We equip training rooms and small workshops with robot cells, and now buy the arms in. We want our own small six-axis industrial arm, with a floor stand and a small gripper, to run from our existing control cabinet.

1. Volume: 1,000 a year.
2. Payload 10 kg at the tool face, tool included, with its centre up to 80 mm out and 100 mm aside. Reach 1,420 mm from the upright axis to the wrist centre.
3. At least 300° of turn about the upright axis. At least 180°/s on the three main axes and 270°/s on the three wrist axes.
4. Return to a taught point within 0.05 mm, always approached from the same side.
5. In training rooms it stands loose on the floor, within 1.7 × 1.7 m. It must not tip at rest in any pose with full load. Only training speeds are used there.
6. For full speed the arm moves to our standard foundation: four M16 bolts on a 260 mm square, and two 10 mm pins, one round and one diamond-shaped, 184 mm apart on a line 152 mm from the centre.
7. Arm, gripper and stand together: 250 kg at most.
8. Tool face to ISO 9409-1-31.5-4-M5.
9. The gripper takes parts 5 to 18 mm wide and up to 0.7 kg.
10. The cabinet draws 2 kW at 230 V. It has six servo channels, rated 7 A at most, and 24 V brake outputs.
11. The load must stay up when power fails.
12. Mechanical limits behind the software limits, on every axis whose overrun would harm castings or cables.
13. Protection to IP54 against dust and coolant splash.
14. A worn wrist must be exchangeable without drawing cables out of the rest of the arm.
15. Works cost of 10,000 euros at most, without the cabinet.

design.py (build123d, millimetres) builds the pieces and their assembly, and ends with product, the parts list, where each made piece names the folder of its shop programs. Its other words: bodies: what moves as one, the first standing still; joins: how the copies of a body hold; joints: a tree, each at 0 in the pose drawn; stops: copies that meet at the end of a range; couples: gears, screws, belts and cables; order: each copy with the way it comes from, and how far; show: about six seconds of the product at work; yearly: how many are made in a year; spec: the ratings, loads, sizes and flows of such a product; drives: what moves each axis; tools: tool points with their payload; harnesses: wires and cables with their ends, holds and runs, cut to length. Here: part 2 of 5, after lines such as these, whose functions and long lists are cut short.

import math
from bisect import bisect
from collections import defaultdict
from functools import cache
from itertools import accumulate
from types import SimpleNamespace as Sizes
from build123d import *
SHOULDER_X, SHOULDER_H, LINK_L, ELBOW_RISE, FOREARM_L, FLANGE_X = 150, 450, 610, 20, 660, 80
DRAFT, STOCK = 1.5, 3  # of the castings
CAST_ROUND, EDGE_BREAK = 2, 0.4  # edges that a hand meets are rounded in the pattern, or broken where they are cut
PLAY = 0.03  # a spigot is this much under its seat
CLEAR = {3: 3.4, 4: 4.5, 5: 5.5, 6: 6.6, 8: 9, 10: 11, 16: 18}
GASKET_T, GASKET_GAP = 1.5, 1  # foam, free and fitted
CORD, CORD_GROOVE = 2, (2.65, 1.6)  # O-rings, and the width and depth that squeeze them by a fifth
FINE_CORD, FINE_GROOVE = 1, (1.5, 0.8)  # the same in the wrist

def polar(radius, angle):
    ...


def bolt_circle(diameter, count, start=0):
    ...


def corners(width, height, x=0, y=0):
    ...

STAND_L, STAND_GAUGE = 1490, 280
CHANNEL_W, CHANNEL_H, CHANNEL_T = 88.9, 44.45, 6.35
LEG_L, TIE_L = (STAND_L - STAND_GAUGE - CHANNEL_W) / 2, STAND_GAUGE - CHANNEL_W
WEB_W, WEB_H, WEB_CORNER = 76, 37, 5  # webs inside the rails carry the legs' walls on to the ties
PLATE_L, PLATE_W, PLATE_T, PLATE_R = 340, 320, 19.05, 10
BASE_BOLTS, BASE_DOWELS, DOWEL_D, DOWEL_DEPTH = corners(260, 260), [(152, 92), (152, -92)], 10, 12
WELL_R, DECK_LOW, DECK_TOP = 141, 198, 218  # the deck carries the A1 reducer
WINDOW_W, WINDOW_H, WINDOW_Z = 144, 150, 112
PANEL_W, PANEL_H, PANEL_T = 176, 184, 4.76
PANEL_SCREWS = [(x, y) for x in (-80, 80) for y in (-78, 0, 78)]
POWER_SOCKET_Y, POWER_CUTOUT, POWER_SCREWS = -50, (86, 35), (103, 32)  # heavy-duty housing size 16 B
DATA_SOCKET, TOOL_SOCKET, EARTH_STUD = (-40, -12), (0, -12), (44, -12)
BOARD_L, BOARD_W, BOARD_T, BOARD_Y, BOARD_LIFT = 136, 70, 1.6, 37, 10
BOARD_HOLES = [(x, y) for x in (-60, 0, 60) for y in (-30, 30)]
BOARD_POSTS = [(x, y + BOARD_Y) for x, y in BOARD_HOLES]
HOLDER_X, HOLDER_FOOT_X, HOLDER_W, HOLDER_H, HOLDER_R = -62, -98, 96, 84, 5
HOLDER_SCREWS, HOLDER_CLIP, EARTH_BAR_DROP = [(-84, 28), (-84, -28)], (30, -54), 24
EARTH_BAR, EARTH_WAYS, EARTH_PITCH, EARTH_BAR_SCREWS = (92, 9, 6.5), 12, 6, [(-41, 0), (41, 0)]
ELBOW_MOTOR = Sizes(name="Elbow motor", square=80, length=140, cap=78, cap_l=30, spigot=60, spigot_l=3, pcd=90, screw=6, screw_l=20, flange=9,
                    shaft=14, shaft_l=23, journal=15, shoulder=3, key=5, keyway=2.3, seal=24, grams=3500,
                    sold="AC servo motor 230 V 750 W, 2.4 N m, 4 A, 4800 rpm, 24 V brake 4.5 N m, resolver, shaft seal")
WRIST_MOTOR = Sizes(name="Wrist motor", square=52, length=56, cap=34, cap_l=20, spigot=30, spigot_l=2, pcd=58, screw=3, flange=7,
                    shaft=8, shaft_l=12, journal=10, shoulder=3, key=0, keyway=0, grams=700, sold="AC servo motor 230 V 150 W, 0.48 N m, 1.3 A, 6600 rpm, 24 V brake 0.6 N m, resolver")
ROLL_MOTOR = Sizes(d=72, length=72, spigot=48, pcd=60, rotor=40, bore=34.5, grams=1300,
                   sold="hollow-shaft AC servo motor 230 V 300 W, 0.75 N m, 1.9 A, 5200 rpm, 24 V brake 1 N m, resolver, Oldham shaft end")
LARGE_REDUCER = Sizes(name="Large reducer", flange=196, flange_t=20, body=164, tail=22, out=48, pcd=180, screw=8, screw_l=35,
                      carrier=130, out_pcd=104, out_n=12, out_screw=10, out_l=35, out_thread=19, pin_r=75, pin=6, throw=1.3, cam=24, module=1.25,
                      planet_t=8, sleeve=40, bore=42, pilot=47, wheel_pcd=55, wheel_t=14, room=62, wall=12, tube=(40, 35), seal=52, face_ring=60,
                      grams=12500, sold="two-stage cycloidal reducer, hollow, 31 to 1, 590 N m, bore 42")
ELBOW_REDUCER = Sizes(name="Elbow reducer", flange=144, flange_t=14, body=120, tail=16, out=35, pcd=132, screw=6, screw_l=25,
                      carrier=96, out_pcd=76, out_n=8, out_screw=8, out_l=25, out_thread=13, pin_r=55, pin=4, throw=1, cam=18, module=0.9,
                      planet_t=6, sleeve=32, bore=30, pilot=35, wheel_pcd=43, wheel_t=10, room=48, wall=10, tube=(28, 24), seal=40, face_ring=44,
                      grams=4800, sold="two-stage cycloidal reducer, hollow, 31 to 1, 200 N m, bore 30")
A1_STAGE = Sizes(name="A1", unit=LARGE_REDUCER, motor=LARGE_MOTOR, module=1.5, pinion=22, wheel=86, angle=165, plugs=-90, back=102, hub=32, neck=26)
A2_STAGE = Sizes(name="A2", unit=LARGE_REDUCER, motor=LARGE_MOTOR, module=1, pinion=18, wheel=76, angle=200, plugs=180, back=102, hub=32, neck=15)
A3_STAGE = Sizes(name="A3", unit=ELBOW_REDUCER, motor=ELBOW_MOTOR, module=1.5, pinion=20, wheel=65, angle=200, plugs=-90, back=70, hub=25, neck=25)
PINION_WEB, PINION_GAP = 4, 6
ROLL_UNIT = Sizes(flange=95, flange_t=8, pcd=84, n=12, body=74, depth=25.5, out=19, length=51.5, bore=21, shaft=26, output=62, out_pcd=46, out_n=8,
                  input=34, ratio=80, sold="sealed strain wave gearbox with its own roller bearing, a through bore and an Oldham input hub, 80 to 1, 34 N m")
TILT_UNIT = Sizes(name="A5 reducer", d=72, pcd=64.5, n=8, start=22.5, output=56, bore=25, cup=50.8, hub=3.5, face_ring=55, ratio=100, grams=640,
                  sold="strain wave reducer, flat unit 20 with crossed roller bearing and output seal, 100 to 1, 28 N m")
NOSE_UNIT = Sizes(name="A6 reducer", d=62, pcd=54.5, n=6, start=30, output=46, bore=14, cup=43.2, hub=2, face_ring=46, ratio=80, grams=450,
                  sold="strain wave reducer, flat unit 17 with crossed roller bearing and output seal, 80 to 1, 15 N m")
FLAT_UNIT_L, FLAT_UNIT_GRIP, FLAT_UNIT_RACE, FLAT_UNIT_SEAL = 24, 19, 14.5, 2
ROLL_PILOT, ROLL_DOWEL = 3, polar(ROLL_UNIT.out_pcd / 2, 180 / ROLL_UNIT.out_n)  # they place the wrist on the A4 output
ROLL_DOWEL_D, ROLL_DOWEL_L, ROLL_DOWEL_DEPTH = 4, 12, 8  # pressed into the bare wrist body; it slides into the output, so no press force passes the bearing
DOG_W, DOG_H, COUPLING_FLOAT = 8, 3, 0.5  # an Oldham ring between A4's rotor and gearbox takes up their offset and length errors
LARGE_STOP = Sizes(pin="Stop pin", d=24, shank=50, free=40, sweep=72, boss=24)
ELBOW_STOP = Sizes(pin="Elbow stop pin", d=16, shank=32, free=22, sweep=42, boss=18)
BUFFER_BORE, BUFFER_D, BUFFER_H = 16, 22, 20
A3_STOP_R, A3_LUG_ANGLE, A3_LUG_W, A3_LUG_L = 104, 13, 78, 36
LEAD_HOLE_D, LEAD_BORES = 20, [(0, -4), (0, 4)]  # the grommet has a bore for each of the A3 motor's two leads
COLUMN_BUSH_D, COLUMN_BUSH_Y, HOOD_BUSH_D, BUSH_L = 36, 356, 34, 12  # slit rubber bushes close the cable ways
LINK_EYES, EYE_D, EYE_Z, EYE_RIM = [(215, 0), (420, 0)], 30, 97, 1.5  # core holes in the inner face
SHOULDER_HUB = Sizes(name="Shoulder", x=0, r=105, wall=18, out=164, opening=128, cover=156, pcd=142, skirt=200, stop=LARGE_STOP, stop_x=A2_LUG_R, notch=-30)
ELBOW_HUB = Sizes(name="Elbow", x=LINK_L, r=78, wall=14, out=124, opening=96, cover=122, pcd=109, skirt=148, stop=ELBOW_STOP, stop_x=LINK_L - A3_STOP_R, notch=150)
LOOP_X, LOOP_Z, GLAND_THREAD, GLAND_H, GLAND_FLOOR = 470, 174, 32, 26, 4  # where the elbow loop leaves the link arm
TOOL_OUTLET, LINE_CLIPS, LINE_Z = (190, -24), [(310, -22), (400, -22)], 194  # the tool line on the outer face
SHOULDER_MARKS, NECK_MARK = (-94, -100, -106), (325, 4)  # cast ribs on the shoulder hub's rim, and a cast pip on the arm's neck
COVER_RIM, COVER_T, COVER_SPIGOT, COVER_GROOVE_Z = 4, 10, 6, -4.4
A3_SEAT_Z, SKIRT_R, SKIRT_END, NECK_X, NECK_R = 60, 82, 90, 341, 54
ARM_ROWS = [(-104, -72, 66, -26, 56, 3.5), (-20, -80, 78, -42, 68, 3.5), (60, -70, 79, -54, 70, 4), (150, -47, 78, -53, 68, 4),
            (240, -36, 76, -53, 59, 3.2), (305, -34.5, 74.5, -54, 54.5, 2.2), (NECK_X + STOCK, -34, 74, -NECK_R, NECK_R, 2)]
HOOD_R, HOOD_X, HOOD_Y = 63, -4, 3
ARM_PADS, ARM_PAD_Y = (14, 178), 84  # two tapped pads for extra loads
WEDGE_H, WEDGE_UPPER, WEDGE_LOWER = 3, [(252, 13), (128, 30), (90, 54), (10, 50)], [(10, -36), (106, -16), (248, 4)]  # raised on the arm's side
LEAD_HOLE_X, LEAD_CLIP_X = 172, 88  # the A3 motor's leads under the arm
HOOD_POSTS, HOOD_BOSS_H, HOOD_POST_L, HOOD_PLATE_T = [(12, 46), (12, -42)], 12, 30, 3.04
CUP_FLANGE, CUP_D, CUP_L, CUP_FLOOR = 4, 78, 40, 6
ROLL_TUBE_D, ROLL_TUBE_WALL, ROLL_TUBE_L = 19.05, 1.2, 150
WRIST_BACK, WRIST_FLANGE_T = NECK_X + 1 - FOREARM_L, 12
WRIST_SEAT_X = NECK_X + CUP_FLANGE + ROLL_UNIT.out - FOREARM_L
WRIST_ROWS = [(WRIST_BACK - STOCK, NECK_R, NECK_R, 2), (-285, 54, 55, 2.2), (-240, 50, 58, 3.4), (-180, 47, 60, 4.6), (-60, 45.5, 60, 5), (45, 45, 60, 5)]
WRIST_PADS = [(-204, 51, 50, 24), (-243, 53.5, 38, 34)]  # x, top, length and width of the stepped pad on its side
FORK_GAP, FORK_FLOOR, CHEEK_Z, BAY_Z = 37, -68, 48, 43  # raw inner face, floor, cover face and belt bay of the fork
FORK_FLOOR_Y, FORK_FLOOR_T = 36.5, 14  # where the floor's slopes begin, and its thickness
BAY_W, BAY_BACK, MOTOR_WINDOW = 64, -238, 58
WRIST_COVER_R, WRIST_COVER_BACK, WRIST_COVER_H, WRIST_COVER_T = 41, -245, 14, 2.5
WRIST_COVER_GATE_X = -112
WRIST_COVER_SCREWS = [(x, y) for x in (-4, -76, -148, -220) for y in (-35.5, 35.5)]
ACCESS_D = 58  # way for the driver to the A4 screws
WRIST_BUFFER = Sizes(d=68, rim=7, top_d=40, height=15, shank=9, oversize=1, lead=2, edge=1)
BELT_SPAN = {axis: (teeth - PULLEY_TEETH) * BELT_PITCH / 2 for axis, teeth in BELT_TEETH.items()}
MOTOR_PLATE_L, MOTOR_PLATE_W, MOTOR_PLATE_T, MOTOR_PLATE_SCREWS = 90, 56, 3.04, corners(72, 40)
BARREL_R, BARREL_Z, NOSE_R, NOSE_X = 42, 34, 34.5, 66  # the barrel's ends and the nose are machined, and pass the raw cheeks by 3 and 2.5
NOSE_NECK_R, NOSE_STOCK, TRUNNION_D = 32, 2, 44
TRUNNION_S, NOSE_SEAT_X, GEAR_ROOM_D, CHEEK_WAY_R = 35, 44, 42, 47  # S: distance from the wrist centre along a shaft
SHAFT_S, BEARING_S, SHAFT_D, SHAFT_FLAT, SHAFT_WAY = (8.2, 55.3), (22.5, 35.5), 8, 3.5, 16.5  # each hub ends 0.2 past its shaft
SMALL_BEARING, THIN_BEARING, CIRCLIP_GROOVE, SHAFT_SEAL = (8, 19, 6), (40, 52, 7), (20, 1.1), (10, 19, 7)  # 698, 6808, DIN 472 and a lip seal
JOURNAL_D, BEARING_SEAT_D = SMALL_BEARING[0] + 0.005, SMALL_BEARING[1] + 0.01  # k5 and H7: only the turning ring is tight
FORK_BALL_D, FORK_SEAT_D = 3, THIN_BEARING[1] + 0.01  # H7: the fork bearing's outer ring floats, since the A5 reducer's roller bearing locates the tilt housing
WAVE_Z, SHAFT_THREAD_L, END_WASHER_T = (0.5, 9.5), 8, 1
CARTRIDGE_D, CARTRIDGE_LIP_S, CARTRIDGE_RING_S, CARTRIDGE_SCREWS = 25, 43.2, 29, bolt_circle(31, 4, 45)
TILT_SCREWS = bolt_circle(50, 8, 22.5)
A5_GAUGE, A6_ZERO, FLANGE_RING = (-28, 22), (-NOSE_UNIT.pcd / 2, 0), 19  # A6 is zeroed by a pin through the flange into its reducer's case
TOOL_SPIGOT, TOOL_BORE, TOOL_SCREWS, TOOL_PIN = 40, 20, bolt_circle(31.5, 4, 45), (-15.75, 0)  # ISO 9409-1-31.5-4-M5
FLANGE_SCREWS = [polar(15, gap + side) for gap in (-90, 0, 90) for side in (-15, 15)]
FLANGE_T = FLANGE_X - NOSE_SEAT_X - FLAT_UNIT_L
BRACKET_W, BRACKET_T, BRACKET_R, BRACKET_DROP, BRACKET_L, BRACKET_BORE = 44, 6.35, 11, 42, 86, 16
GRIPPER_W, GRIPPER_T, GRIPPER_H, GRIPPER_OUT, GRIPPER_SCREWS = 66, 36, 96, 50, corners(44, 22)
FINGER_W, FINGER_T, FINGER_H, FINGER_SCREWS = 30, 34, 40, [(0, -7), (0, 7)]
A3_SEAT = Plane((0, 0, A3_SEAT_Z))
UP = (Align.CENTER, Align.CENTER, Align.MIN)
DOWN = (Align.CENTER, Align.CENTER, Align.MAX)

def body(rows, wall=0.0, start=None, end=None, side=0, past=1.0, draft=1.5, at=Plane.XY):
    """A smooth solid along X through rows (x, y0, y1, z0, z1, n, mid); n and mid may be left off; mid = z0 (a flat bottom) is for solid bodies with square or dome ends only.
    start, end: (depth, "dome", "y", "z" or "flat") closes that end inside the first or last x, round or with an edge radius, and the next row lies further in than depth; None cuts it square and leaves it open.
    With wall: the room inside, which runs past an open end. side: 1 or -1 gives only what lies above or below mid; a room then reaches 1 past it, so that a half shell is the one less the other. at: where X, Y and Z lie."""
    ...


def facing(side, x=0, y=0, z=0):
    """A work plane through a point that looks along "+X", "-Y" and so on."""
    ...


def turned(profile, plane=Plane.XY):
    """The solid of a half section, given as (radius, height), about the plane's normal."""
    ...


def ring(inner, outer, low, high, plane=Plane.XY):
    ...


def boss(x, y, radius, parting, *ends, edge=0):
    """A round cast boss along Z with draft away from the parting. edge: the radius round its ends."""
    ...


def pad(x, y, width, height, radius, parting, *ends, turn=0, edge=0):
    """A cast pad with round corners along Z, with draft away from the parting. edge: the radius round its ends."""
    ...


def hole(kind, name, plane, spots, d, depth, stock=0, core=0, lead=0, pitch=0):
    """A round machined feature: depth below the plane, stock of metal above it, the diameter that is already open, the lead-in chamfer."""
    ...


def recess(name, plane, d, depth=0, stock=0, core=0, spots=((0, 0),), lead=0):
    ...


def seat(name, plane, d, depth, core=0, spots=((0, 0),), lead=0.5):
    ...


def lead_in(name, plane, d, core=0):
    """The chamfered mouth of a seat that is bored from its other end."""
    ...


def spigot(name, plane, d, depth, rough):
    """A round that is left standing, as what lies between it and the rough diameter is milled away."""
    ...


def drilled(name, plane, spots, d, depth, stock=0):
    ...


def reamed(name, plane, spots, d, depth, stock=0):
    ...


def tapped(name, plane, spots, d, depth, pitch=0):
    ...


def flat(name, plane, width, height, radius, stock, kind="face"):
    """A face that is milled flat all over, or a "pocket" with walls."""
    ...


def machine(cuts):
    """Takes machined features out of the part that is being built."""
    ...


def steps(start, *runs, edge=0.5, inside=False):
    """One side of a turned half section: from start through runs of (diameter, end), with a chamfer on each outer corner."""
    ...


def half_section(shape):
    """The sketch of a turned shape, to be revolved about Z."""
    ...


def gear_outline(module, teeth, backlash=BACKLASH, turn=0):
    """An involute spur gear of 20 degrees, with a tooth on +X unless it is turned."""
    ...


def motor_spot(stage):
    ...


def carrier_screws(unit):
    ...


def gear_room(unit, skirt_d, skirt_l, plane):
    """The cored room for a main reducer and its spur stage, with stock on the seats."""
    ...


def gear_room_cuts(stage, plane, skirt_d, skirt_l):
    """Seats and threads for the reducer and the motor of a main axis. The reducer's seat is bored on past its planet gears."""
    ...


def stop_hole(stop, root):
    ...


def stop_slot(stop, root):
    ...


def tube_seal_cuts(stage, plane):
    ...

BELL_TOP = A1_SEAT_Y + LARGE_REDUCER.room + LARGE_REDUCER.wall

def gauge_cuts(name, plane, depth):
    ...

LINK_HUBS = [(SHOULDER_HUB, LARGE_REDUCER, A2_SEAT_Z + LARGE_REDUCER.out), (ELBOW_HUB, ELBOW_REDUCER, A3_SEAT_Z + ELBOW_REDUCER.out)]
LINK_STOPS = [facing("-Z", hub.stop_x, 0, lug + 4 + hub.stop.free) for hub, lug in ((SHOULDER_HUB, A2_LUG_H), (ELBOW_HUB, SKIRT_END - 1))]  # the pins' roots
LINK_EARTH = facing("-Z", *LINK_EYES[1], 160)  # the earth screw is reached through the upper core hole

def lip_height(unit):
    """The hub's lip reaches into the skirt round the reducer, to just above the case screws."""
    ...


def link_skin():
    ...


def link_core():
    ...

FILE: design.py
def link_cuts():
    cuts = []
    for (hub, unit, face), name, stop in zip(LINK_HUBS, ("A2", "A3"), LINK_STOPS):
        inner, floor, outer = facing("-Z", hub.x, 0, face - STOCK), facing("+Z", hub.x, 0, face + hub.wall), facing("+Z", hub.x, 0, hub.out)
        cuts += [recess(f"{name} hub recess", inner, unit.body + 4, stock=lip_height(unit) - STOCK),
                 seat(f"{name} carrier seat", inner, unit.carrier, STOCK),
                 drilled(f"{name} carrier screw holes", inner.offset(-STOCK), carrier_screws(unit), CLEAR[unit.out_screw], hub.wall + STOCK + 2),
                 recess(f"{name} zero notch", inner.offset(lip_height(unit) - STOCK), 5, 8, spots=[polar(hub.skirt / 2 - 2, -hub.notch)]),
                 stop_slot(hub.stop, stop) if hub.x else recess("stop pin seat", stop, 2 * hub.stop.boss + 2, stock=STOCK), stop_hole(hub.stop, stop),
                 recess(f"{name} cover face", outer, hub.cover + 6, stock=5 * STOCK + 6 if hub.x else STOCK + 2, core=hub.opening - 10),
                 seat(f"{name} cover seat", outer, hub.opening, 15 if hub.x else 18, core=0 if hub.x else hub.opening - 10),
                 tapped(f"{name} cover threads", outer, bolt_circle(hub.pcd, 6, 30), 4, 9)]
        if hub is SHOULDER_HUB:
            cuts.append(recess("A2 screw face", floor, hub.opening - 2, stock=STOCK + 3))
        else:
            cuts.append(seat("cable tube seat", inner.offset(-STOCK), unit.tube[0], hub.wall + STOCK + 2))
    eye, loop, line = facing("-Z", z=EYE_Z), facing("+Z", LOOP_X, 0, LOOP_Z), facing("+Z", z=LINE_Z)
    return cuts + [recess("core plug seats", eye.offset(EYE_RIM), EYE_D + 6, EYE_RIM, core=EYE_D - 8, spots=LINK_EYES, lead=EDGE_BREAK),
                   seat("core holes", eye, EYE_D, 16, core=EYE_D - 8, spots=LINK_EYES),
                   recess("earth seat", LINK_EARTH, 20, stock=STOCK), tapped("earth thread", LINK_EARTH, [(0, 0)], 6, 11),
                   recess("gland seat", loop, 50, stock=STOCK), tapped("gland thread", loop, [(0, 0)], GLAND_THREAD, 22, pitch=1.5),
                   recess("socket seat", line, 30, stock=STOCK, spots=[TOOL_OUTLET]), tapped("socket thread", line, [TOOL_OUTLET], 16, 22, pitch=1.5),
                   recess("clip seats", line, 18, stock=STOCK, spots=LINE_CLIPS), tapped("clip threads", line, LINE_CLIPS, 6, 10)]


def make_link_arm():
    with BuildPart() as link:
        add(link_skin())
        add(link_core(), mode=Mode.SUBTRACT)
        machine(link_cuts())
    return link.part


# ---------------------------------------------------------------- arm
HOOD_FLOOR = A3_SEAT_Z - ELBOW_REDUCER.room - ELBOW_REDUCER.wall
ARM_PLUGS = [(-16, 40), (27, -28)]
HOOD_SEAT = facing("-Z", z=HOOD_FLOOR - HOOD_BOSS_H)
NECK_SEAT = facing("+X", NECK_X, ELBOW_RISE)
HAND_X = 170
HAND_HOLE = facing("+Z", HAND_X, ELBOW_RISE, 69)  # way to the plugs of the A4 motor and the wrist
ARM_FLOOR, ARM_CLIP, ARM_EARTHS = facing("+Z", HAND_X, ELBOW_RISE, -34), (-15, -10), [(-4, 17), (17, -3)]  # bosses under the hand hole
HOOD_BUSH_SEAT = facing("-X", 62, 4, -27)
A3_GAUGE_SEAT = facing("-Y", 0, -SKIRT_R - 1, SKIRT_END - 6)
LEAD_SEAT, LEAD_CLIP_SEAT = facing("-Y", LEAD_HOLE_X, -41), facing("-Y", LEAD_CLIP_X, -70, 14)
# The whole robot is lifted by an M10 eye bolt in the rear load pad. It hangs level in the transport pose: A1 0, A2 -100, A3 100
ARM_EYE = (ARM_PADS[0], 0)


def arm_wedge(shell):
    """A raised land that starts as a ridge behind the neck and spreads to the hood's rim."""
    with BuildPart(mode=Mode.PRIVATE) as wedge:
        for z, spread in ((-58, 0), (-40, 14)):
            upper, lower = ([(x + spread, y + side * spread) for x, y in edge] for edge, side in ((WEDGE_UPPER, 1), (WEDGE_LOWER, -1)))
            with BuildSketch(Plane.XY.offset(z)) as outline:
                Polygon(*upper, *lower, align=None)
                fillet(outline.vertices().sort_by_distance(upper[1])[0], 90)
        loft(ruled=True)
        add(shell.moved(Pos(0, 0, -WEDGE_H)), mode=Mode.INTERSECT)
    return wedge.part.solid()


@cache
def arm_skin():
    shell = body([(*row, 0) for row in ARM_ROWS], start=(66, "z"))
    with BuildPart() as skin:
        add(shell)
        add(arm_wedge(shell))
        add(boss(0, 0, SKIRT_R, -2, SKIRT_END + STOCK).rotate(Axis.Z, 30))
        x, y = motor_spot(A3_STAGE)
        add(pad(x, y, ELBOW_MOTOR.square + 6, ELBOW_MOTOR.square + 6, 11, 0, -12, 14, edge=CAST_ROUND))
        add(pad(*polar(SKIRT_R, A3_LUG_ANGLE), A3_LUG_L, A3_LUG_W, 6, 40, SKIRT_END - 1, turn=A3_LUG_ANGLE, edge=CAST_ROUND))
        add(pad(0, 3 - SKIRT_R, 20, 16, 5, -1, SKIRT_END - 0.5))  # for the gauge cartridge
        add(boss(HAND_X, ELBOW_RISE, ACCESS_D / 2 + 9, 50, HAND_HOLE.origin.Z + 2))
        for x in ARM_PADS:
            add(pad(x, ARM_PAD_Y - 8, 22, 20, 3, 0, -26, 26))
        add(pad(LEAD_CLIP_X, -62, 18, 20, 4, 0, -4, 24))
        add(boss(*NECK_MARK, 5, 8 - NECK_R, -NECK_R - 1, edge=CAST_ROUND / 2))
    return skin.part.solid()


def hood_outline(inset=0):
    """The hood's opening: round in front, open behind and below for the A3 motor."""
    x, y = motor_spot(A3_STAGE)
    with BuildSketch(mode=Mode.PRIVATE) as outline:
        with Locations((HOOD_X, HOOD_Y)):
            Circle(HOOD_R - inset)
        with Locations((x - 16, y - 16)):
            RectangleRounded(ELBOW_MOTOR.square + 48 - 2 * inset, ELBOW_MOTOR.square + 48 - 2 * inset, 12 - inset)
    return outline.sketch.face()


@cache
def arm_hood():
    x, y = motor_spot(A3_STAGE)
    with BuildPart() as hood:
        loft([hood_outline().moved(Pos(0, 0, HOOD_FLOOR)), hood_outline(-2).moved(Pos(0, 0, -72))], ruled=True)
        add(pad(x, y, ELBOW_MOTOR.square + 4, ELBOW_MOTOR.square + 4, 10, HOOD_FLOOR, A3_SEAT_Z - A3_STAGE.back - 2), mode=Mode.SUBTRACT)
        add([boss(x, y, 8, HOOD_FLOOR, HOOD_FLOOR - HOOD_BOSS_H - 2) for x, y in (*HOOD_POSTS, *ARM_PLUGS)], mode=Mode.SUBTRACT)
    return hood.part.solid()


@cache
def arm_core():
    with BuildPart() as core:
        rows = [(84, -57, 72, -47, 63, 4, 0), (150, -40, 72, -47, 62, 4, 0), (240, -30, 70, -47, 53, 3.2, 0), (290, -26, 66, -46, 46, 2.3, 0), (322, -14, 54, -34, 34, 2, 0)]
        add(body(rows, start=(8, "flat")))
        add(ring(0, CUP_D - 2 * STOCK, -40, 8, NECK_SEAT))
        r = HOOD_BUSH_D / 2
        add(turned([(0, -34), (r, -34), (r, 0), (r + 4, 0), (r + 4, 12), (0, 12)], HOOD_BUSH_SEAT))  # cable way from the hood
        add([boss(HAND_X + x, ELBOW_RISE + y, 8, -50, ARM_FLOOR.origin.Z + 2) for x, y in (ARM_CLIP, *ARM_EARTHS)], mode=Mode.SUBTRACT)
    return core.part.solid()


def arm_cuts():
    top, bosses = facing("+Y", y=ARM_PAD_Y), [(x, -y) for x, y in (*HOOD_POSTS, *ARM_PLUGS)]
    room = gear_room_cuts(A3_STAGE, A3_SEAT, ELBOW_HUB.skirt, SKIRT_END - A3_SEAT_Z)
    room[3].kind, room[3].radius = "pocket", 10  # the motor's face lies under the hood
    return [flat("skirt rim", facing("+Z", z=SKIRT_END), 2 * SKIRT_R, 2 * SKIRT_R, SKIRT_R - 1, STOCK), *room, *tube_seal_cuts(A3_STAGE, A3_SEAT),
            recess("hood bosses", HOOD_SEAT, 18, stock=STOCK, spots=bosses),
            tapped("post threads", HOOD_SEAT, bosses[:2], 4, 10),
            tapped("A3 grease ports", HOOD_SEAT, bosses[2:], 10, HOOD_BOSS_H + ELBOW_REDUCER.wall + 2, pitch=1),
            flat("neck face", NECK_SEAT, 2 * NECK_R + 4, 2 * NECK_R + 4, 4, STOCK + 1),
            seat("motor cup seat", NECK_SEAT, CUP_D, CUP_L, core=CUP_D - 4 * STOCK),
            tapped("A4 threads", NECK_SEAT, bolt_circle(ROLL_UNIT.pcd, ROLL_UNIT.n, 15), 3, 10),
            *(flat("load pad", facing("+Y", x, ARM_PAD_Y), 26, 56, 2, STOCK) for x in ARM_PADS),
            tapped("load pad threads", top, [(x, z) for x in ARM_PADS for z in (-16, 16)], 6, 8), tapped("lifting thread", top, [ARM_EYE], 10, 18),
            *gauge_cuts("A3", A3_GAUGE_SEAT, 11.5), recess("plug seat", HAND_HOLE, ACCESS_D + 20, stock=STOCK), seat("hand hole", HAND_HOLE, ACCESS_D, 16),
            recess("clip and earth seats", ARM_FLOOR, 18, stock=STOCK, spots=[ARM_CLIP, *ARM_EARTHS]), tapped("floor threads", ARM_FLOOR, [ARM_CLIP, *ARM_EARTHS], 6, 11),
            recess("grommet seat", LEAD_SEAT, 27, stock=6), drilled("lead hole", LEAD_SEAT, [(0, 0)], LEAD_HOLE_D, 10),
            recess("lead clip seat", LEAD_CLIP_SEAT, 44, stock=STOCK), tapped("lead clip thread", LEAD_CLIP_SEAT, [(0, 0)], 6, 10)]


def make_arm():
    with BuildPart() as arm:
        add(arm_skin())
        for room in (arm_hood(), arm_core(), gear_room(ELBOW_REDUCER, ELBOW_HUB.skirt, SKIRT_END - A3_SEAT_Z, A3_SEAT)):
            add(room, mode=Mode.SUBTRACT)
        machine(arm_cuts())
    return arm.part


# ---------------------------------------------------------------- wrist body and tilt housing
A4_GAUGE_SEAT, A5_GAUGE_SEAT = facing("-Y", WRIST_BACK + 8, -NECK_R - 3), facing("-Z", *A5_GAUGE, -BAY_Z)
WRIST_HAND_HOLE = facing("-Y", -250, -47)  # a key reaches the A4 screws here, so that the unplugged wrist comes off whole
WRIST_EARTH = WRIST_HAND_HOLE.offset(-80)  # a boss on the far wall


@cache
def wrist_skin():
    with BuildPart() as skin:
        add(body([(x, -y, y, -z, z, n, 0) for x, y, z, n in WRIST_ROWS], end=(45, "z")))
        for y, z in corners(101, 101):  # scallops where the round neck runs into the square body
            add(turned([(0, -300), (12, -296), (16, -280), (16, -262), (12, -250), (0, -248)], facing("+X", 0, y, z)), mode=Mode.SUBTRACT)
        for side in (-1, 1):  # the cheeks are flat under the covers
            with BuildSketch(Plane.XZ):
                Polygon((60, side * (CHEEK_Z + 2)), (WRIST_COVER_BACK - 1, side * (CHEEK_Z + 2)), (WRIST_COVER_BACK - 9, side * 70), (60, side * 70), align=None)
            extrude(amount=60, both=True, mode=Mode.SUBTRACT)
        for x, top, length, width in WRIST_PADS:
            add(pad(x, top - 5, length, 10, 4, 0, -width / 2, width / 2))
        add(pad(A4_GAUGE_SEAT.origin.X, 1 - NECK_R, 18, 11, 2, 0, -9, 9))
    return skin.part.solid()


@cache
def fork_core():
    with BuildPart() as core:
        with BuildSketch(Plane.XZ) as gap:
            with Locations((FORK_FLOOR - 20, 0)):
                Rectangle(148, 2 * FORK_GAP, align=(Align.MIN, Align.CENTER))
            fillet(gap.vertices().group_by(Axis.X)[0], 24)
        extrude(amount=58, both=True)
        with BuildSketch():  # the floor slopes back where the nose swings past
            Polygon((FORK_FLOOR, -FORK_FLOOR_Y), (FORK_FLOOR - 24, -58), (60, -58), (60, 58), (FORK_FLOOR - 24, 58), (FORK_FLOOR, FORK_FLOOR_Y), align=None)
        extrude(amount=FORK_GAP + 1, both=True, mode=Mode.INTERSECT)
        add(turned([(0, TRUNNION_S - 1.5), (28, TRUNNION_S - 1.5), (30, FORK_GAP), (0, FORK_GAP)]), mode=Mode.SUBTRACT)
        add(turned([(0, TRUNNION_S - 0.5), (30, TRUNNION_S - 0.5), (32, FORK_GAP), (0, FORK_GAP)], facing("-Z")), mode=Mode.SUBTRACT)
    return core.part.solid()


@cache
def wrist_core():
    with BuildPart() as core:
        back = WRIST_SEAT_X + WRIST_FLANGE_T + 1
        add(body([(back, -40, 40, -36, 36, 2.6, 0), (-240, -41, 41, -36.5, 36.5, 4, 0), (-180, -40.5, 40.5, -36.5, 36.5, 6, 0), (FORK_FLOOR - FORK_FLOOR_T, -39, 39, -36.5, 36.5, 6, 0)], end=(8, "flat")))
        for span in BELT_SPAN.values():
            add(pad(-span, 0, MOTOR_WINDOW + 2, MOTOR_WINDOW + 1, 6, 0, -CHEEK_Z - 4, CHEEK_Z + 4))
        add(ring(0, 16, -12, 2, WRIST_EARTH), mode=Mode.SUBTRACT)
        rear = WRIST_SEAT_X - ROLL_PILOT - STOCK
        add(turned([(0, WRIST_BACK - 6), (46, WRIST_BACK - 6), (45, rear), (14, rear), (14, back + 4), (0, back + 4)], facing("+X")))
        add(ring(0, ACCESS_D - 2 * STOCK, FORK_FLOOR - FORK_FLOOR_T - 8, FORK_FLOOR + 2, facing("+X")))
    return core.part.solid()


def wrist_cuts():
    rear, floor, cuts = facing("-X", WRIST_SEAT_X - ROLL_PILOT), facing("+X", FORK_FLOOR), []
    for axis, side, sign in (("A5", "+Z", 1), ("A6", "-Z", -1)):
        bay = facing(side, z=sign * BAY_Z)
        cuts += [flat("cover face", facing(side, (WRIST_COVER_BACK + 59) / 2, 0, sign * CHEEK_Z), 61 - WRIST_COVER_BACK, 110, 8, 16, "pocket"),
                 flat("belt bay", facing(side, BAY_BACK / 2, 0, sign * BAY_Z), -BAY_BACK, BAY_W, 8, CHEEK_Z - BAY_Z, "pocket"),
                 flat("pulley bay", facing(side, -8, 0, sign * BAY_Z), BAY_W + 16, BAY_W, BAY_W / 2 - 1, CHEEK_Z - BAY_Z, "pocket"),
                 tapped("cover threads", facing(side, z=sign * CHEEK_Z), WRIST_COVER_SCREWS, 3, 8),
                 tapped("motor plate threads", bay, [(x - BELT_SPAN[axis], y) for x, y in MOTOR_PLATE_SCREWS], 4, 9)]
    top, bottom, joint = facing("+Z", z=BAY_Z), facing("-Z", z=-BAY_Z), rear.offset(-ROLL_PILOT)
    return cuts + [drilled("A5 screw holes", top, TILT_SCREWS, CLEAR[3], 11),
                   seat("fork bearing seat", bottom, FORK_SEAT_D, 10),
                   hole("back", "bearing boss face", facing("-Z", z=-TRUNNION_S - 1), [(0, 0)], 68, 3, core=THIN_BEARING[1]),
                   seat("cartridge seat", facing("-Z", z=TRUNNION_S - 1.5), THIN_BEARING[0] + PLAY, 10.5, lead=0), lead_in("cartridge mouth", top, THIN_BEARING[0] + PLAY),
                   flat("rear rim", facing("-X", WRIST_BACK), 2 * NECK_R + 12, 2 * NECK_R + 12, 4, STOCK + 1),
                   recess("skirt", rear, ROLL_UNIT.flange + 3, stock=WRIST_SEAT_X - WRIST_BACK, core=26),
                   seat("A4 output seat", rear, ROLL_UNIT.output, ROLL_PILOT, core=26, lead=0.8),
                   seat("tube flange seat", joint, ROLL_UNIT.input, WRIST_FLANGE_T + 2, core=26),
                   drilled("A4 screw holes", joint, bolt_circle(ROLL_UNIT.out_pcd, ROLL_UNIT.out_n), CLEAR[4], WRIST_FLANGE_T + 2.5),
                   reamed("dowel hole", joint, [(ROLL_DOWEL[0], -ROLL_DOWEL[1])], ROLL_DOWEL_D - PLAY, ROLL_DOWEL_DEPTH),
                   hole("back", "A4 screw face", joint.offset(-WRIST_FLANGE_T), [(0, 0)], 56, 4, core=ROLL_UNIT.input),
                   *gauge_cuts("A4", A4_GAUGE_SEAT, 10.5), tapped("A5 gauge thread", A5_GAUGE_SEAT, [(0, 0)], 8, 9, pitch=1),
                   hole("back", "driver's way", floor, [(0, 0)], ACCESS_D, FORK_FLOOR_T + 2, core=ACCESS_D - 2 * STOCK),
                   recess("plug seat", WRIST_HAND_HOLE, ACCESS_D + 12, stock=9), seat("hand hole", WRIST_HAND_HOLE, ACCESS_D, 14),
                   recess("earth seat", WRIST_EARTH, 18, stock=STOCK), tapped("earth thread", WRIST_EARTH, [(0, 0)], 6, 11),
                   hole("back", "A5 output face", facing("-Z", z=TRUNNION_S - 3), [(0, 0)], 62, 3, core=THIN_BEARING[0])]


def make_wrist_body():
    with BuildPart() as wrist:
        add(wrist_skin())
        add(fork_core(), mode=Mode.SUBTRACT)
        add(wrist_core(), mode=Mode.SUBTRACT)
        machine(wrist_cuts())
    return wrist.part


def make_wrist_buffer():
    """Polyurethane of 92 Shore A. Its shank is pressed into the fork's floor, and drawn free."""
    size = WRIST_BUFFER
    with BuildPart() as buffer:
        with BuildSketch(Plane.XZ) as head:
            Polygon((0, 0), (size.d / 2, 0), (size.d / 2, size.rim), (size.top_d / 2, size.height), (0, size.height), align=None)
            fillet([corner for corner in head.vertices() if corner.X > 0 and corner.Y > 0], size.edge)
        revolve(axis=Axis.Z)
        Cylinder((ACCESS_D + size.oversize) / 2, size.shank, align=DOWN)
        chamfer(buffer.edges().group_by(Axis.Z)[0], size.lead)
    return buffer.part


TILT_SEAT_Z = TRUNNION_S - FLAT_UNIT_L
TILT_PORTS = [facing("-X", 4 - BARREL_R), facing("-Y", 0, 4 - BARREL_R, -10)]  # for grease; a driver reaches the nose shaft through the first


@cache
def tilt_skin():
    with BuildPart() as skin:
        add(ring(0, 2 * BARREL_R, -TRUNNION_S - 4, BARREL_Z + 4, Plane.XY.rotated((0, 0, 180))))
        rough = NOSE_R + NOSE_STOCK
        add(turned([(0, 0), (NOSE_NECK_R, 0), (NOSE_NECK_R, NOSE_SEAT_X - 4), (rough, NOSE_SEAT_X + 2), (rough, NOSE_X + 4), (0, NOSE_X + 4)], facing("+X")))
    return skin.part.solid()

def tilt_cores():
    wide, room, neck = TILT_UNIT.d / 2 - 2, GEAR_ROOM_D / 2 - 2, CARTRIDGE_D / 2 - 2
    return [turned([(0, -42), (neck, -42), (neck, -19), (room, -19), (room, TILT_SEAT_Z + 2), (wide, TILT_SEAT_Z + 2), (wide, 42), (0, 42)]),
            ring(0, NOSE_UNIT.d - 8, NOSE_SEAT_X + 4, NOSE_X + 6, facing("+X"))]


def tilt_cuts():
    top, bottom, nose = facing("+Z", z=BARREL_Z), facing("-Z", z=-TRUNNION_S), facing("+X", NOSE_X)
    a5, a6 = facing("+Z", z=TILT_SEAT_Z), Plane(Pos(NOSE_SEAT_X, 0, 0) * Rot(0, 90, 0))
    groove = BEARING_S[1] + SMALL_BEARING[2] + CIRCLIP_GROOVE[1]
    return [flat("reducer end", top, 2 * CHEEK_WAY_R, 2 * CHEEK_WAY_R, CHEEK_WAY_R - 1, 6, "pocket"),
            seat("A5 reducer seat", top, TILT_UNIT.d, BARREL_Z - TILT_SEAT_Z, core=GEAR_ROOM_D - 8),
            recess("gear room", a5, GEAR_ROOM_D, TILT_SEAT_Z + 21, core=CARTRIDGE_D - 6),
            seat("cartridge seat", facing("+Z", z=-21), CARTRIDGE_D, TRUNNION_S - 16, core=CARTRIDGE_D - 6, lead=0),
            tapped("A5 reducer threads", a5, bolt_circle(TILT_UNIT.pcd, TILT_UNIT.n, TILT_UNIT.start), 3, 7),
            flat("cartridge end", bottom, 2 * CHEEK_WAY_R, 2 * CHEEK_WAY_R, CHEEK_WAY_R - 1, 5, "pocket"),
            tapped("cartridge threads", bottom, CARTRIDGE_SCREWS, 3, 7), lead_in("cartridge mouth", bottom, CARTRIDGE_D, CARTRIDGE_D - 6),
            spigot("trunnion", bottom, TRUNNION_D, TRUNNION_S - BARREL_Z, 2 * CHEEK_WAY_R + 2), drilled("zero notch", bottom, [(A5_GAUGE[0], -A5_GAUGE[1])], 3, 3),
            *(cut for port in TILT_PORTS for cut in (recess("plug seat", port, 17, stock=5), tapped("grease port", port, [(0, 0)], 10, 20, pitch=1))),
            flat("nose end", nose, 2 * NOSE_R + 8, 2 * NOSE_R + 8, 4, 5), spigot("nose", nose, 2 * NOSE_R, NOSE_X - NOSE_SEAT_X + 1, 2 * (NOSE_R + NOSE_STOCK + 1)),
            seat("A6 reducer seat", nose, NOSE_UNIT.d, NOSE_X - NOSE_SEAT_X),
            drilled("shaft way", a6, [(0, 0)], SHAFT_WAY, NOSE_SEAT_X - 18), drilled("grease passage", a6, [(14.5, 0)], 4, NOSE_SEAT_X - 19),
            seat("bearing seat", a6, BEARING_SEAT_D, NOSE_SEAT_X - BEARING_S[0], core=SHAFT_WAY),
            hole("back", "circlip groove", facing("+X", groove), [(0, 0)], *CIRCLIP_GROOVE, core=SMALL_BEARING[1]),
            tapped("A6 reducer threads", a6, bolt_circle(NOSE_UNIT.pcd, NOSE_UNIT.n, NOSE_UNIT.start), 3, 7)]


def make_tilt_housing():
    with BuildPart() as housing:
        add(tilt_skin())
        add(tilt_cores(), mode=Mode.SUBTRACT)
        machine(tilt_cuts())
    return housing.part


# ---------------------------------------------------------------- stand
def channel(length, dressed=True):
    """A length of the stand's channel along X, back at z = 0 and open upward. dressed: its sawn ends have broken edges."""
    with BuildPart() as bar:
        with BuildSketch(Plane.YZ):
            Rectangle(CHANNEL_W, CHANNEL_H, align=(Align.CENTER, Align.MIN))
            with Locations((0, CHANNEL_T)):
                Rectangle(CHANNEL_W - 2 * CHANNEL_T, CHANNEL_H, align=(Align.CENTER, Align.MIN), mode=Mode.SUBTRACT)
        extrude(amount=length / 2, both=True)
        if dressed:
            chamfer(bar.edges().group_by(Axis.X)[0] + bar.edges().group_by(Axis.X)[-1], EDGE_BREAK)
    return bar.part


def make_stand_rail():
    return channel(STAND_L)


def make_stand_leg():
    return channel(LEG_L)


def make_stand_tie():
    return channel(TIE_L, dressed=False)  # both ends are welded


def stand_web_blank():
    with BuildSketch(mode=Mode.PRIVATE) as blank:
        Rectangle(WEB_W, WEB_H, align=(Align.CENTER, Align.MAX))
        chamfer(blank.vertices().group_by(Axis.Y)[-1], WEB_CORNER)
    return blank.sketch


def make_stand_web():
    with BuildPart() as web:
        extrude(stand_web_blank(), amount=CHANNEL_T)
    return web.part


def mounting_plate_cuts():
    top = facing("+Z", z=PLATE_T)
    return [tapped("base threads", top, BASE_BOLTS, 16, PLATE_T + 4), reamed("dowel holes", top, BASE_DOWELS, DOWEL_D - PLAY, DOWEL_DEPTH)]


def mounting_plate_blank():
    with BuildSketch(mode=Mode.PRIVATE) as blank:
        RectangleRounded(PLATE_L, PLATE_W, PLATE_R)
    return blank.sketch


def make_mounting_plate():
    with BuildPart() as plate:
        extrude(mounting_plate_blank(), amount=PLATE_T)
        chamfer(plate.edges().group_by(Axis.Z)[-1], EDGE_BREAK)
        machine(mounting_plate_cuts())
    return plate.part


# ---------------------------------------------------------------- sheet pieces and the board
def connector_panel_blank():
    with BuildSketch(mode=Mode.PRIVATE) as blank:
        RectangleRounded(PANEL_W, PANEL_H, 8)
        with Locations(*PANEL_SCREWS):
            Circle(CLEAR[5] / 2, mode=Mode.SUBTRACT)
        with Locations(DATA_SOCKET, TOOL_SOCKET):
            Circle(8.2, mode=Mode.SUBTRACT)
        with Locations((0, POWER_SOCKET_Y)):
            RectangleRounded(*POWER_CUTOUT, 2, mode=Mode.SUBTRACT)
    return blank.sketch


def connector_panel_cuts():
    top = facing("+Z", z=PANEL_T)
    return [tapped("motor socket threads", top, corners(*POWER_SCREWS, y=POWER_SOCKET_Y), 4, PANEL_T + 2),
            tapped("earth thread", top, [EARTH_STUD], 6, PANEL_T + 2), tapped("standoff threads", top, BOARD_POSTS, 3, PANEL_T + 2)]


def make_connector_panel():
    with BuildPart() as panel:
        extrude(connector_panel_blank(), amount=PANEL_T)
        machine(connector_panel_cuts())
    return panel.part


def gasket(shape):
    """It is drawn at its free thickness. shape: outer and inner corners as (x, y, radius), and the holes."""
    with BuildPart() as sheet:
        with BuildSketch():
            for points, mode in ((shape.outer, Mode.ADD), (shape.inner, Mode.SUBTRACT)):
                with BuildSketch(mode=mode) as outline:
                    Polygon(*((x, y) for x, y, _ in points), align=None)
                    for x, y, radius in points:
                        fillet(outline.vertices().sort_by_distance((x, y))[0], radius)
            with Locations(*shape.holes):
                Circle(shape.hole_d / 2, mode=Mode.SUBTRACT)
        extrude(amount=GASKET_T)
    return sheet.part


PANEL_GASKET = Sizes(outer=[(x, y, 8) for x, y in corners(PANEL_W + 0.4, PANEL_H)], inner=[(x, y, 6) for x, y in corners(WINDOW_W - 0.4, WINDOW_H)],
                     holes=PANEL_SCREWS, hole_d=10)  # a washer in each hole sets its squeeze


def make_panel_gasket():
    return gasket(PANEL_GASKET)


def make_resolver_board():
    with BuildPart() as board:
        with BuildSketch():
            Rectangle(BOARD_L, BOARD_W)
            with Locations(*BOARD_HOLES):
                Circle(1.6, mode=Mode.SUBTRACT)
        extrude(amount=BOARD_T)
    return board.part


def hood_plate_blank():
    with BuildSketch(mode=Mode.PRIVATE) as blank:
        with Locations((HOOD_X, HOOD_Y)):
            Circle(HOOD_R - 2)
        split(bisect_by=Plane.YZ.offset(-15))
        fillet(blank.vertices().group_by(Axis.X)[0], 6)
        with Locations(*HOOD_POSTS):
            Circle(CLEAR[4] / 2, mode=Mode.SUBTRACT)
    return blank.sketch


def make_hood_plate():
    with BuildPart() as plate:
        extrude(hood_plate_blank(), amount=HOOD_PLATE_T)
    return plate.part


def motor_plate_blank():
    with BuildSketch(mode=Mode.PRIVATE) as blank:
        RectangleRounded(MOTOR_PLATE_L, MOTOR_PLATE_W, 5)
        Circle(WRIST_MOTOR.spigot / 2 + 0.1, mode=Mode.SUBTRACT)
        with Locations(*MOTOR_PLATE_SCREWS):  # the slots slacken the belt while the driven pulley goes on, and set its tension
            SlotCenterToCenter(6, CLEAR[4], mode=Mode.SUBTRACT)
    return blank.sketch


def motor_plate_cuts():
    return [tapped("motor threads", facing("+Z", z=MOTOR_PLATE_T), bolt_circle(WRIST_MOTOR.pcd, 4, 45), WRIST_MOTOR.screw, MOTOR_PLATE_T + 2)]


def make_motor_plate():
    with BuildPart() as plate:
        extrude(motor_plate_blank(), amount=MOTOR_PLATE_T)
        machine(motor_plate_cuts())
    return plate.part


def bent_angle(start, corner, height, thickness, radius):
    """The side view of a bracket: its foot lies on z = 0 from start to corner, where its leg rises."""
    with BuildSketch(mode=Mode.PRIVATE) as side:
        heel = (corner - thickness, thickness)
        Polygon((start, 0), (corner, 0), (corner, height), (heel[0], height), heel, (start, thickness), align=None)
        fillet(side.vertices().sort_by_distance(heel)[0], radius)
        fillet(side.vertices().sort_by_distance((corner, 0))[0], radius + thickness)
    return Plane.XZ * side.sketch


HOLDER_FACE = facing("-X", HOLDER_X - PANEL_T)


def cable_holder_cuts():
    return [drilled("screw holes", facing("-Z"), HOLDER_SCREWS, CLEAR[6], PANEL_T + 1), tapped("clip thread", HOLDER_FACE, [HOLDER_CLIP], 6, PANEL_T + 2),
            tapped("earth bar threads", HOLDER_FACE, [(x, -EARTH_BAR_DROP) for x, _ in EARTH_BAR_SCREWS], 4, PANEL_T + 2)]


def make_cable_holder():
    with BuildPart() as holder:
        extrude(bent_angle(HOLDER_FOOT_X, HOLDER_X, HOLDER_H, PANEL_T, HOLDER_R), amount=HOLDER_W / 2, both=True)
        machine(cable_holder_cuts())
    return holder.part


BRACKET_TOP = -24
BRACKET_UNDERSIDE = facing("+X", BRACKET_DROP, 0, GRIPPER_OUT)
BRACKET_CLIP_SEAT = facing("-X", BRACKET_DROP - BRACKET_T, 8, 43)


def gripper_bracket_cuts():
    face = facing("+Z", z=BRACKET_T)
    return [drilled("flange screw holes", face, TOOL_SCREWS, CLEAR[5], BRACKET_T + 1), reamed("dowel hole", face, [TOOL_PIN], 5 - PLAY, BRACKET_T + 1),
            reamed("centring hole", face, [(0, 0)], BRACKET_BORE, BRACKET_T + 1), tapped("clip thread", BRACKET_CLIP_SEAT, [(0, 0)], 6, BRACKET_T + 2),
            drilled("gripper screw holes", BRACKET_UNDERSIDE, [(y, x) for x, y in GRIPPER_SCREWS], CLEAR[4], BRACKET_T + 1)]


def make_gripper_bracket():
    with BuildPart() as bracket:
        extrude(bent_angle(BRACKET_TOP, BRACKET_DROP, BRACKET_L, BRACKET_T, BRACKET_R), amount=BRACKET_W / 2, both=True)
        machine(gripper_bracket_cuts())
    return bracket.part


# ---------------------------------------------------------------- spur stages of the main axes
def pinion_shape(stage):
    """z = 0 is the end of the motor's shaft."""
    motor, unit = stage.motor, stage.unit
    end = stage.back - motor.shaft_l - unit.sleeve + 1
    start, teeth = PINION_GAP - motor.shaft_l, end - unit.wheel_t - 2
    neck = [(stage.hub, PINION_WEB), (stage.neck, teeth)] if stage.neck < stage.hub else [(stage.hub, teeth)]
    outer = steps(start, *neck, edge=0.3)[:2] + steps(start, *neck, (stage.module * (stage.pinion + 2), end), edge=0)[1:]
    if stage.module * (stage.pinion + 2) < stage.hub:  # the hub is bevelled for the hob's run-out
        outer[2:3] = [(stage.hub / 2, 0), (stage.hub / 2 - PINION_WEB, PINION_WEB)]
    return Sizes(outer=outer, start=start, teeth=teeth, end=end,
                 bore=steps(start, (motor.shaft, 0), inside=True)[:2] + steps(start, (motor.shaft, 0), (CLEAR[5], end), edge=0)[1:])


def pinion(stage):
    shape, motor = pinion_shape(stage), stage.motor
    with BuildPart() as gear:
        revolve(half_section(shape), axis=Axis.Z)
        with BuildSketch(Plane.XY.offset(shape.teeth)):
            Circle(stage.module * stage.pinion)
            add(gear_outline(stage.module, stage.pinion), mode=Mode.SUBTRACT)
        extrude(amount=shape.end - shape.teeth, mode=Mode.SUBTRACT)
        with BuildSketch(Plane.XY.offset(shape.start)):  # keyway of DIN 6885 section, as short as a blind broach cuts it
            Rectangle(motor.shaft / 2 + motor.keyway, motor.key, align=(Align.MIN, Align.CENTER))
        extrude(amount=1.5 * motor.key, mode=Mode.SUBTRACT)
    return gear.part


def wheel_shape(stage):
    unit = stage.unit
    return Sizes(outer=steps(0, (stage.module * (stage.wheel + 2), unit.wheel_t), edge=0), bore=steps(0, (unit.pilot, unit.wheel_t), inside=True))


def wheel_cuts(stage):
    unit = stage.unit
    return [drilled("screw holes", facing("+Z", z=unit.wheel_t), bolt_circle(unit.wheel_pcd, 6), CLEAR[4], unit.wheel_t + 1)]


def wheel(stage):
    with BuildPart() as gear:
        extrude(gear_outline(stage.module, stage.wheel), amount=stage.unit.wheel_t, dir=(0, 0, 1))
        revolve(half_section(Sizes(outer=wheel_shape(stage).bore, bore=None)), axis=Axis.Z, mode=Mode.SUBTRACT)
        machine(wheel_cuts(stage))
    return gear.part


def make_a1_pinion():
    return pinion(A1_STAGE)


def make_a2_pinion():
    return pinion(A2_STAGE)


def make_a3_pinion():
    return pinion(A3_STAGE)


def make_a1_wheel():
    return wheel(A1_STAGE)


def make_a2_wheel():
    return wheel(A2_STAGE)


def make_a3_wheel():
    return wheel(A3_STAGE)


# ---------------------------------------------------------------- turned pieces
PRESS = 0.06


def cable_tube_shape(unit, seat_l, length):
    """z = 0 is the pressed end; the lip seal runs on the other."""
    d, bore = unit.tube
    return Sizes(outer=steps(0, (d + PRESS, seat_l), (d, length)), bore=steps(0, (bore, length), edge=0.8, inside=True))


A1_TUBE = cable_tube_shape(LARGE_REDUCER, DECK_TOP - DECK_LOW, BELL_TOP - DECK_LOW)
A3_TUBE_Z = A3_SEAT_Z + ELBOW_REDUCER.out + ELBOW_HUB.wall
A3_TUBE = cable_tube_shape(ELBOW_REDUCER, ELBOW_HUB.wall, A3_TUBE_Z - HOOD_FLOOR)


def make_a1_cable_tube():
    with BuildPart() as tube:
        revolve(half_section(A1_TUBE), axis=Axis.Z)
    return tube.part


def make_a3_cable_tube():
    with BuildPart() as tube:
        revolve(half_section(A3_TUBE), axis=Axis.Z)
    return tube.part


def make_a4_cable_tube():
    with BuildPart() as tube:
        with BuildSketch():
            Circle(ROLL_TUBE_D / 2)
            Circle(ROLL_TUBE_D / 2 - ROLL_TUBE_WALL, mode=Mode.SUBTRACT)
        extrude(amount=-ROLL_TUBE_L)
    return tube.part


def hub_cover_shape(hub):
    r, spigot = hub.cover / 2, hub.opening / 2 - 0.1
    floor, low, high = hub.opening / 2 - CORD_GROOVE[1], COVER_GROOVE_Z, COVER_GROOVE_Z + CORD_GROOVE[0]
    return Sizes(outer=[(spigot - 0.5, -COVER_SPIGOT), (spigot, 0.5 - COVER_SPIGOT), (spigot, low), (floor, low), (floor, high), (spigot, high), (spigot, 0),
                        (r, 0), (r, COVER_RIM - 1), (r - 1, COVER_RIM), (spigot, COVER_RIM), (26, COVER_T)],
                 bore=steps(-COVER_SPIGOT, (GLAND_THREAD, COVER_T), edge=0, inside=True))


def hub_cover_cuts(hub):
    rim = facing("+Z", z=COVER_RIM)
    return [drilled("screw holes", rim, bolt_circle(hub.pcd, 6, 30), CLEAR[4], COVER_RIM + 1),
            tapped("jacking threads", rim, bolt_circle(hub.pcd, 2), 4, COVER_RIM + 2)]  # two of its screws push the cover off


def hub_cover(hub):
    with BuildPart() as cover:
        revolve(half_section(hub_cover_shape(hub)), axis=Axis.Z)
        machine(hub_cover_cuts(hub))
    return cover.part


def make_shoulder_cover():
    return hub_cover(SHOULDER_HUB)


def make_elbow_cover():
    return hub_cover(ELBOW_HUB)


def stop_pin_shape(stop):
    root = [(stop.d + PRESS, stop.free)] if stop.d > BUFFER_BORE else []
    return Sizes(outer=steps(-stop.shank, *root, (BUFFER_BORE + PRESS, stop.free + BUFFER_H), edge=1), bore=None)


def stop_pin(stop):
    with BuildPart() as pin:
        revolve(half_section(stop_pin_shape(stop)), axis=Axis.Z)
    return pin.part


def make_stop_pin():
    return stop_pin(LARGE_STOP)


def make_elbow_stop_pin():
    return stop_pin(ELBOW_STOP)


MOTOR_CUP = Sizes(outer=steps(-CUP_L, (CUP_D - PLAY, 0), (ROLL_UNIT.flange, CUP_FLANGE)),
                  bore=steps(-CUP_L, (ROLL_MOTOR.spigot, CUP_FLOOR - CUP_L), (ROLL_UNIT.body, CUP_FLANGE), inside=True))
ROLL_SCREWS, ROLL_MOTOR_SCREWS = bolt_circle(ROLL_UNIT.pcd, ROLL_UNIT.n, 15), bolt_circle(ROLL_MOTOR.pcd, 4, 45)


def motor_cup_cuts():
    return [drilled("flange holes", facing("+Z", z=CUP_FLANGE), ROLL_SCREWS, CLEAR[3], CUP_FLANGE + 1),
            drilled("motor screw holes", facing("-Z", z=-CUP_L), ROLL_MOTOR_SCREWS, CLEAR[4], CUP_FLOOR + 1)]


def make_motor_cup():
    with BuildPart() as cup:
        revolve(half_section(MOTOR_CUP), axis=Axis.Z)
        machine(motor_cup_cuts())
    return cup.part


ROLL_REACH, ROTOR_END = CUP_L + CUP_FLANGE + ROLL_UNIT.out + 1 - ROLL_UNIT.length, 4  # from the A4 motor's face to the reducer's input, and to the rotor's end
COUPLING_T = ROLL_REACH - ROTOR_END - 2 * COUPLING_FLOAT
COUPLING_RING = Sizes(outer=steps(0, (ROLL_MOTOR.rotor, COUPLING_T)), bore=steps(0, (ROLL_UNIT.bore + 1, COUPLING_T), inside=True))


def coupling_ring_cuts():
    across = ROLL_MOTOR.rotor + DOG_W
    return [flat("slot for the gearbox", facing("+Z", z=COUPLING_T - DOG_H), DOG_W, across, 2, DOG_H, "pocket"),
            flat("slot for the rotor", facing("-Z", z=DOG_H), across, DOG_W, 2, DOG_H, "pocket")]


def make_coupling_ring():
    with BuildPart() as coupling:
        revolve(half_section(COUPLING_RING), axis=Axis.Z)
        machine(coupling_ring_cuts())
    return coupling.part


TUBE_FLANGE_T = 3
TUBE_FLANGE = Sizes(outer=steps(-9, (ROLL_UNIT.input - PLAY, 0), (54, TUBE_FLANGE_T), edge=0.3),
                    bore=steps(-9, (ROLL_TUBE_D + 0.1, TUBE_FLANGE_T), edge=0.3, inside=True))
OUTPUT_SCREWS = bolt_circle(ROLL_UNIT.out_pcd, ROLL_UNIT.out_n)


def tube_flange_cuts():
    return [drilled("screw holes", facing("+Z", z=TUBE_FLANGE_T), OUTPUT_SCREWS, CLEAR[4], TUBE_FLANGE_T + 1)]


def make_tube_flange():
    with BuildPart() as flange:
        revolve(half_section(TUBE_FLANGE), axis=Axis.Z)
        machine(tube_flange_cuts())
    return flange.part


CARTRIDGE_END, CARTRIDGE_HEADS, CIRCLIP_S = CARTRIDGE_LIP_S + 1.5, TRUNNION_S + 6.5, BEARING_S[1] + SMALL_BEARING[2]
CARTRIDGE = Sizes(outer=steps(BEARING_S[0] - 1.5, (CARTRIDGE_D - PLAY, TRUNNION_S), (THIN_BEARING[0] + 0.012, CARTRIDGE_LIP_S), (43, CARTRIDGE_END), edge=0.3),
                  bore=steps(BEARING_S[0] - 1.5, (SHAFT_WAY, BEARING_S[0]), (BEARING_SEAT_D, CARTRIDGE_END), edge=0.3, inside=True))


def cartridge_cuts():
    return [drilled("counterbores", facing("+Z", z=CARTRIDGE_END), CARTRIDGE_SCREWS, 6, CARTRIDGE_END - CARTRIDGE_HEADS),
            drilled("screw holes", facing("+Z", z=CARTRIDGE_HEADS), CARTRIDGE_SCREWS, CLEAR[3], CARTRIDGE_HEADS - TRUNNION_S + 1)]


def make_bearing_cartridge():
    with BuildPart() as cartridge:
        revolve(half_section(CARTRIDGE), axis=Axis.Z)
        with Locations((0, 0, CIRCLIP_S)):
            Cylinder(CIRCLIP_GROOVE[0] / 2, CIRCLIP_GROOVE[1], align=UP, mode=Mode.SUBTRACT)
        add(ring(CARTRIDGE_D - 2 * FINE_GROOVE[1], CARTRIDGE_D, CARTRIDGE_RING_S, CARTRIDGE_RING_S + FINE_GROOVE[0]), mode=Mode.SUBTRACT)
        machine(cartridge_cuts())
    return cartridge.part


WRIST_SHAFT = Sizes(outer=steps(SHAFT_S[0], (SHAFT_D, BEARING_S[0] - 1), edge=0.3)[:-1]
                    + steps(BEARING_S[0], (JOURNAL_D, BEARING_S[0] + SMALL_BEARING[2]), (SHAFT_SEAL[0], BEARING_S[1]), (JOURNAL_D, CIRCLIP_S), edge=0.3)[1:-1]
                    + steps(CIRCLIP_S + 1, (SHAFT_D, SHAFT_S[1]), edge=0.3)[1:], bore=None)
SHAFT_FLAT_L = 12.5


def wrist_shaft_cuts():
    return [tapped("end thread", facing(side, z=s), [(0, 0)], 4, SHAFT_THREAD_L) for side, s in zip(("-Z", "+Z"), SHAFT_S)]


def make_wrist_shaft():
    with BuildPart() as shaft:
        revolve(half_section(WRIST_SHAFT), axis=Axis.Z)
        with Locations(*((SHAFT_FLAT, 0, s) for s in SHAFT_S)):
            Box(2, SHAFT_D, 2 * SHAFT_FLAT_L, align=(Align.MIN, Align.CENTER, Align.CENTER), mode=Mode.SUBTRACT)
        machine(wrist_shaft_cuts())
    return shaft.part


TOOL_BORE_L = 6
TOOL_FLANGE = Sizes(outer=steps(-FLANGE_T - 2, (NOSE_UNIT.bore - PLAY, -FLANGE_T), (NOSE_UNIT.d, 5 - FLANGE_T), (TOOL_SPIGOT, 0)),
                    bore=[(0, -FLANGE_T - 2), (0, -TOOL_BORE_L), (TOOL_BORE / 2, -TOOL_BORE_L), (TOOL_BORE / 2, -0.5), (TOOL_BORE / 2 + 0.5, 0)])  # z = 0 is the tool face, ISO 9409-1-31.5-4-M5


def tool_flange_cuts():
    face = facing("+Z")
    return [drilled("counterbores", face, FLANGE_SCREWS, 6, FLANGE_T / 2), drilled("screw holes", face.offset(-FLANGE_T / 2), FLANGE_SCREWS, CLEAR[3], FLANGE_T / 2 + 1),
            tapped("tool threads", face, TOOL_SCREWS, 5, 8.5), reamed("dowel hole", face, [TOOL_PIN], 5.01, 5.5),
            reamed("zero hole", face.offset(5 - FLANGE_T), [A6_ZERO], 3, 5.5)]


def make_tool_flange():
    with BuildPart() as flange:
        revolve(half_section(TOOL_FLANGE), axis=Axis.Z)
        machine(tool_flange_cuts())
    return flange.part


CENTRING_RING = Sizes(outer=steps(-TOOL_BORE_L, (TOOL_BORE - PLAY, -0.2), (BRACKET_BORE - PLAY, 5)),
                      bore=steps(-TOOL_BORE_L, (11, 5), inside=True))  # its step is shut in under the bracket


def make_centring_ring():
    with BuildPart() as spigot:
        revolve(half_section(CENTRING_RING), axis=Axis.Z)
    return spigot.part


GAUGE_STUD = 7
GAUGE = Sizes(outer=steps(-GAUGE_STUD, (8, 0), (12, 3), (10, 6)), bore=steps(-GAUGE_STUD, (3, 6), edge=0, inside=True))  # takes the zeroing probe
GAUGE_RELIEF = (6.4, 2)


def make_gauge_cartridge():
    with BuildPart() as gauge:
        revolve(half_section(GAUGE), axis=Axis.Z)
        add(ring(GAUGE_RELIEF[0], 10, -GAUGE_RELIEF[1], 0), mode=Mode.SUBTRACT)
    return gauge.part


# ---------------------------------------------------------------- wrist cover and fingers
def cover_dome(inset):
    """The wrist cover's outside, or with an inset the room under it."""
    r = WRIST_COVER_R - inset
    with BuildPart(mode=Mode.PRIVATE) as dome:
        with BuildSketch() as plan:
            with BuildLine():
                Polyline((0, r), (WRIST_COVER_BACK + inset, r), (WRIST_COVER_BACK + inset, -r), (0, -r))
                ThreePointArc((0, -r), (r, 0), (0, r))
            make_face()
            fillet(plan.vertices().group_by(Axis.X)[0], 22 - inset)
        extrude(amount=WRIST_COVER_H - inset, taper=14)
        fillet(dome.edges().group_by(Axis.Z)[-1], 13 - inset)
    return dome.part.solid()


def cover_outside():
    with BuildPart(mode=Mode.PRIVATE) as outside:
        add(cover_dome(0))
        add(pad(WRIST_COVER_GATE_X, WRIST_COVER_R - 0.8, 10, 2, 0.5, 0, 1.8))  # an upright face for the gate
        add([boss(x, y, 3.6, WRIST_COVER_H + 1, WRIST_COVER_T) for x, y in WRIST_COVER_SCREWS], mode=Mode.SUBTRACT)
    return outside.part.solid()


def cover_inside():
    with BuildPart(mode=Mode.PRIVATE) as inside:
        add(cover_dome(WRIST_COVER_T))
        add([boss(x, y, 5.8, WRIST_COVER_H, -1) for x, y in WRIST_COVER_SCREWS], mode=Mode.SUBTRACT)
        with Locations(*WRIST_COVER_SCREWS):
            Cylinder(CLEAR[3] / 2, WRIST_COVER_T, align=UP)
    return inside.part


def cover_collars():
    """They pass through the gasket and stand on the cheek."""
    return [boss(x, y, 2.9, 0, -GASKET_GAP) - ring(0, CLEAR[3], -GASKET_GAP, 0, Plane((x, y, 0))) for x, y in WRIST_COVER_SCREWS]


def cover_corners(inset):
    r, back = WRIST_COVER_R - inset, WRIST_COVER_BACK + inset
    return [(r, r, r - 0.2), (back, r, 22 - inset), (back, -r, 22 - inset), (r, -r, r - 0.2)]


WRIST_GASKET = Sizes(outer=cover_corners(-0.6), inner=cover_corners(11.6), holes=WRIST_COVER_SCREWS, hole_d=6)


def make_wrist_gasket():
    return gasket(WRIST_GASKET)


def make_wrist_cover():
    with BuildPart() as cover:
        add(cover_outside())
        add(cover_inside(), mode=Mode.SUBTRACT)
        add(cover_collars())
    return cover.part


FINGER_HEADS, FINGER_NOTCH_R, FINGER_NOTCH, FINGER_EDGE = 14, 12, 2, 3


def finger_outline():
    """The hollow in the gripping face centres a round workpiece."""
    with BuildSketch(mode=Mode.PRIVATE) as outline:
        RectangleRounded(FINGER_W, FINGER_T, FINGER_EDGE)
        with Locations((FINGER_NOTCH - FINGER_W / 2 - FINGER_NOTCH_R, 0)):
            Circle(FINGER_NOTCH_R, mode=Mode.SUBTRACT)
    return outline.sketch


def finger_cuts():
    return [drilled("counterbores", facing("+Z", z=FINGER_H), FINGER_SCREWS, 9.5, FINGER_H - FINGER_HEADS),
            drilled("screw holes", facing("-Z"), FINGER_SCREWS, CLEAR[4], FINGER_HEADS + 1)]


def make_finger():
    with BuildPart() as finger:
        extrude(finger_outline(), amount=FINGER_H)
        machine(finger_cuts())
    return finger.part


# ---------------------------------------------------------------- bought: servo motors; z = 0 is the flange face, the shaft points to -z
RUN = 0.05  # running clearance inside bought units
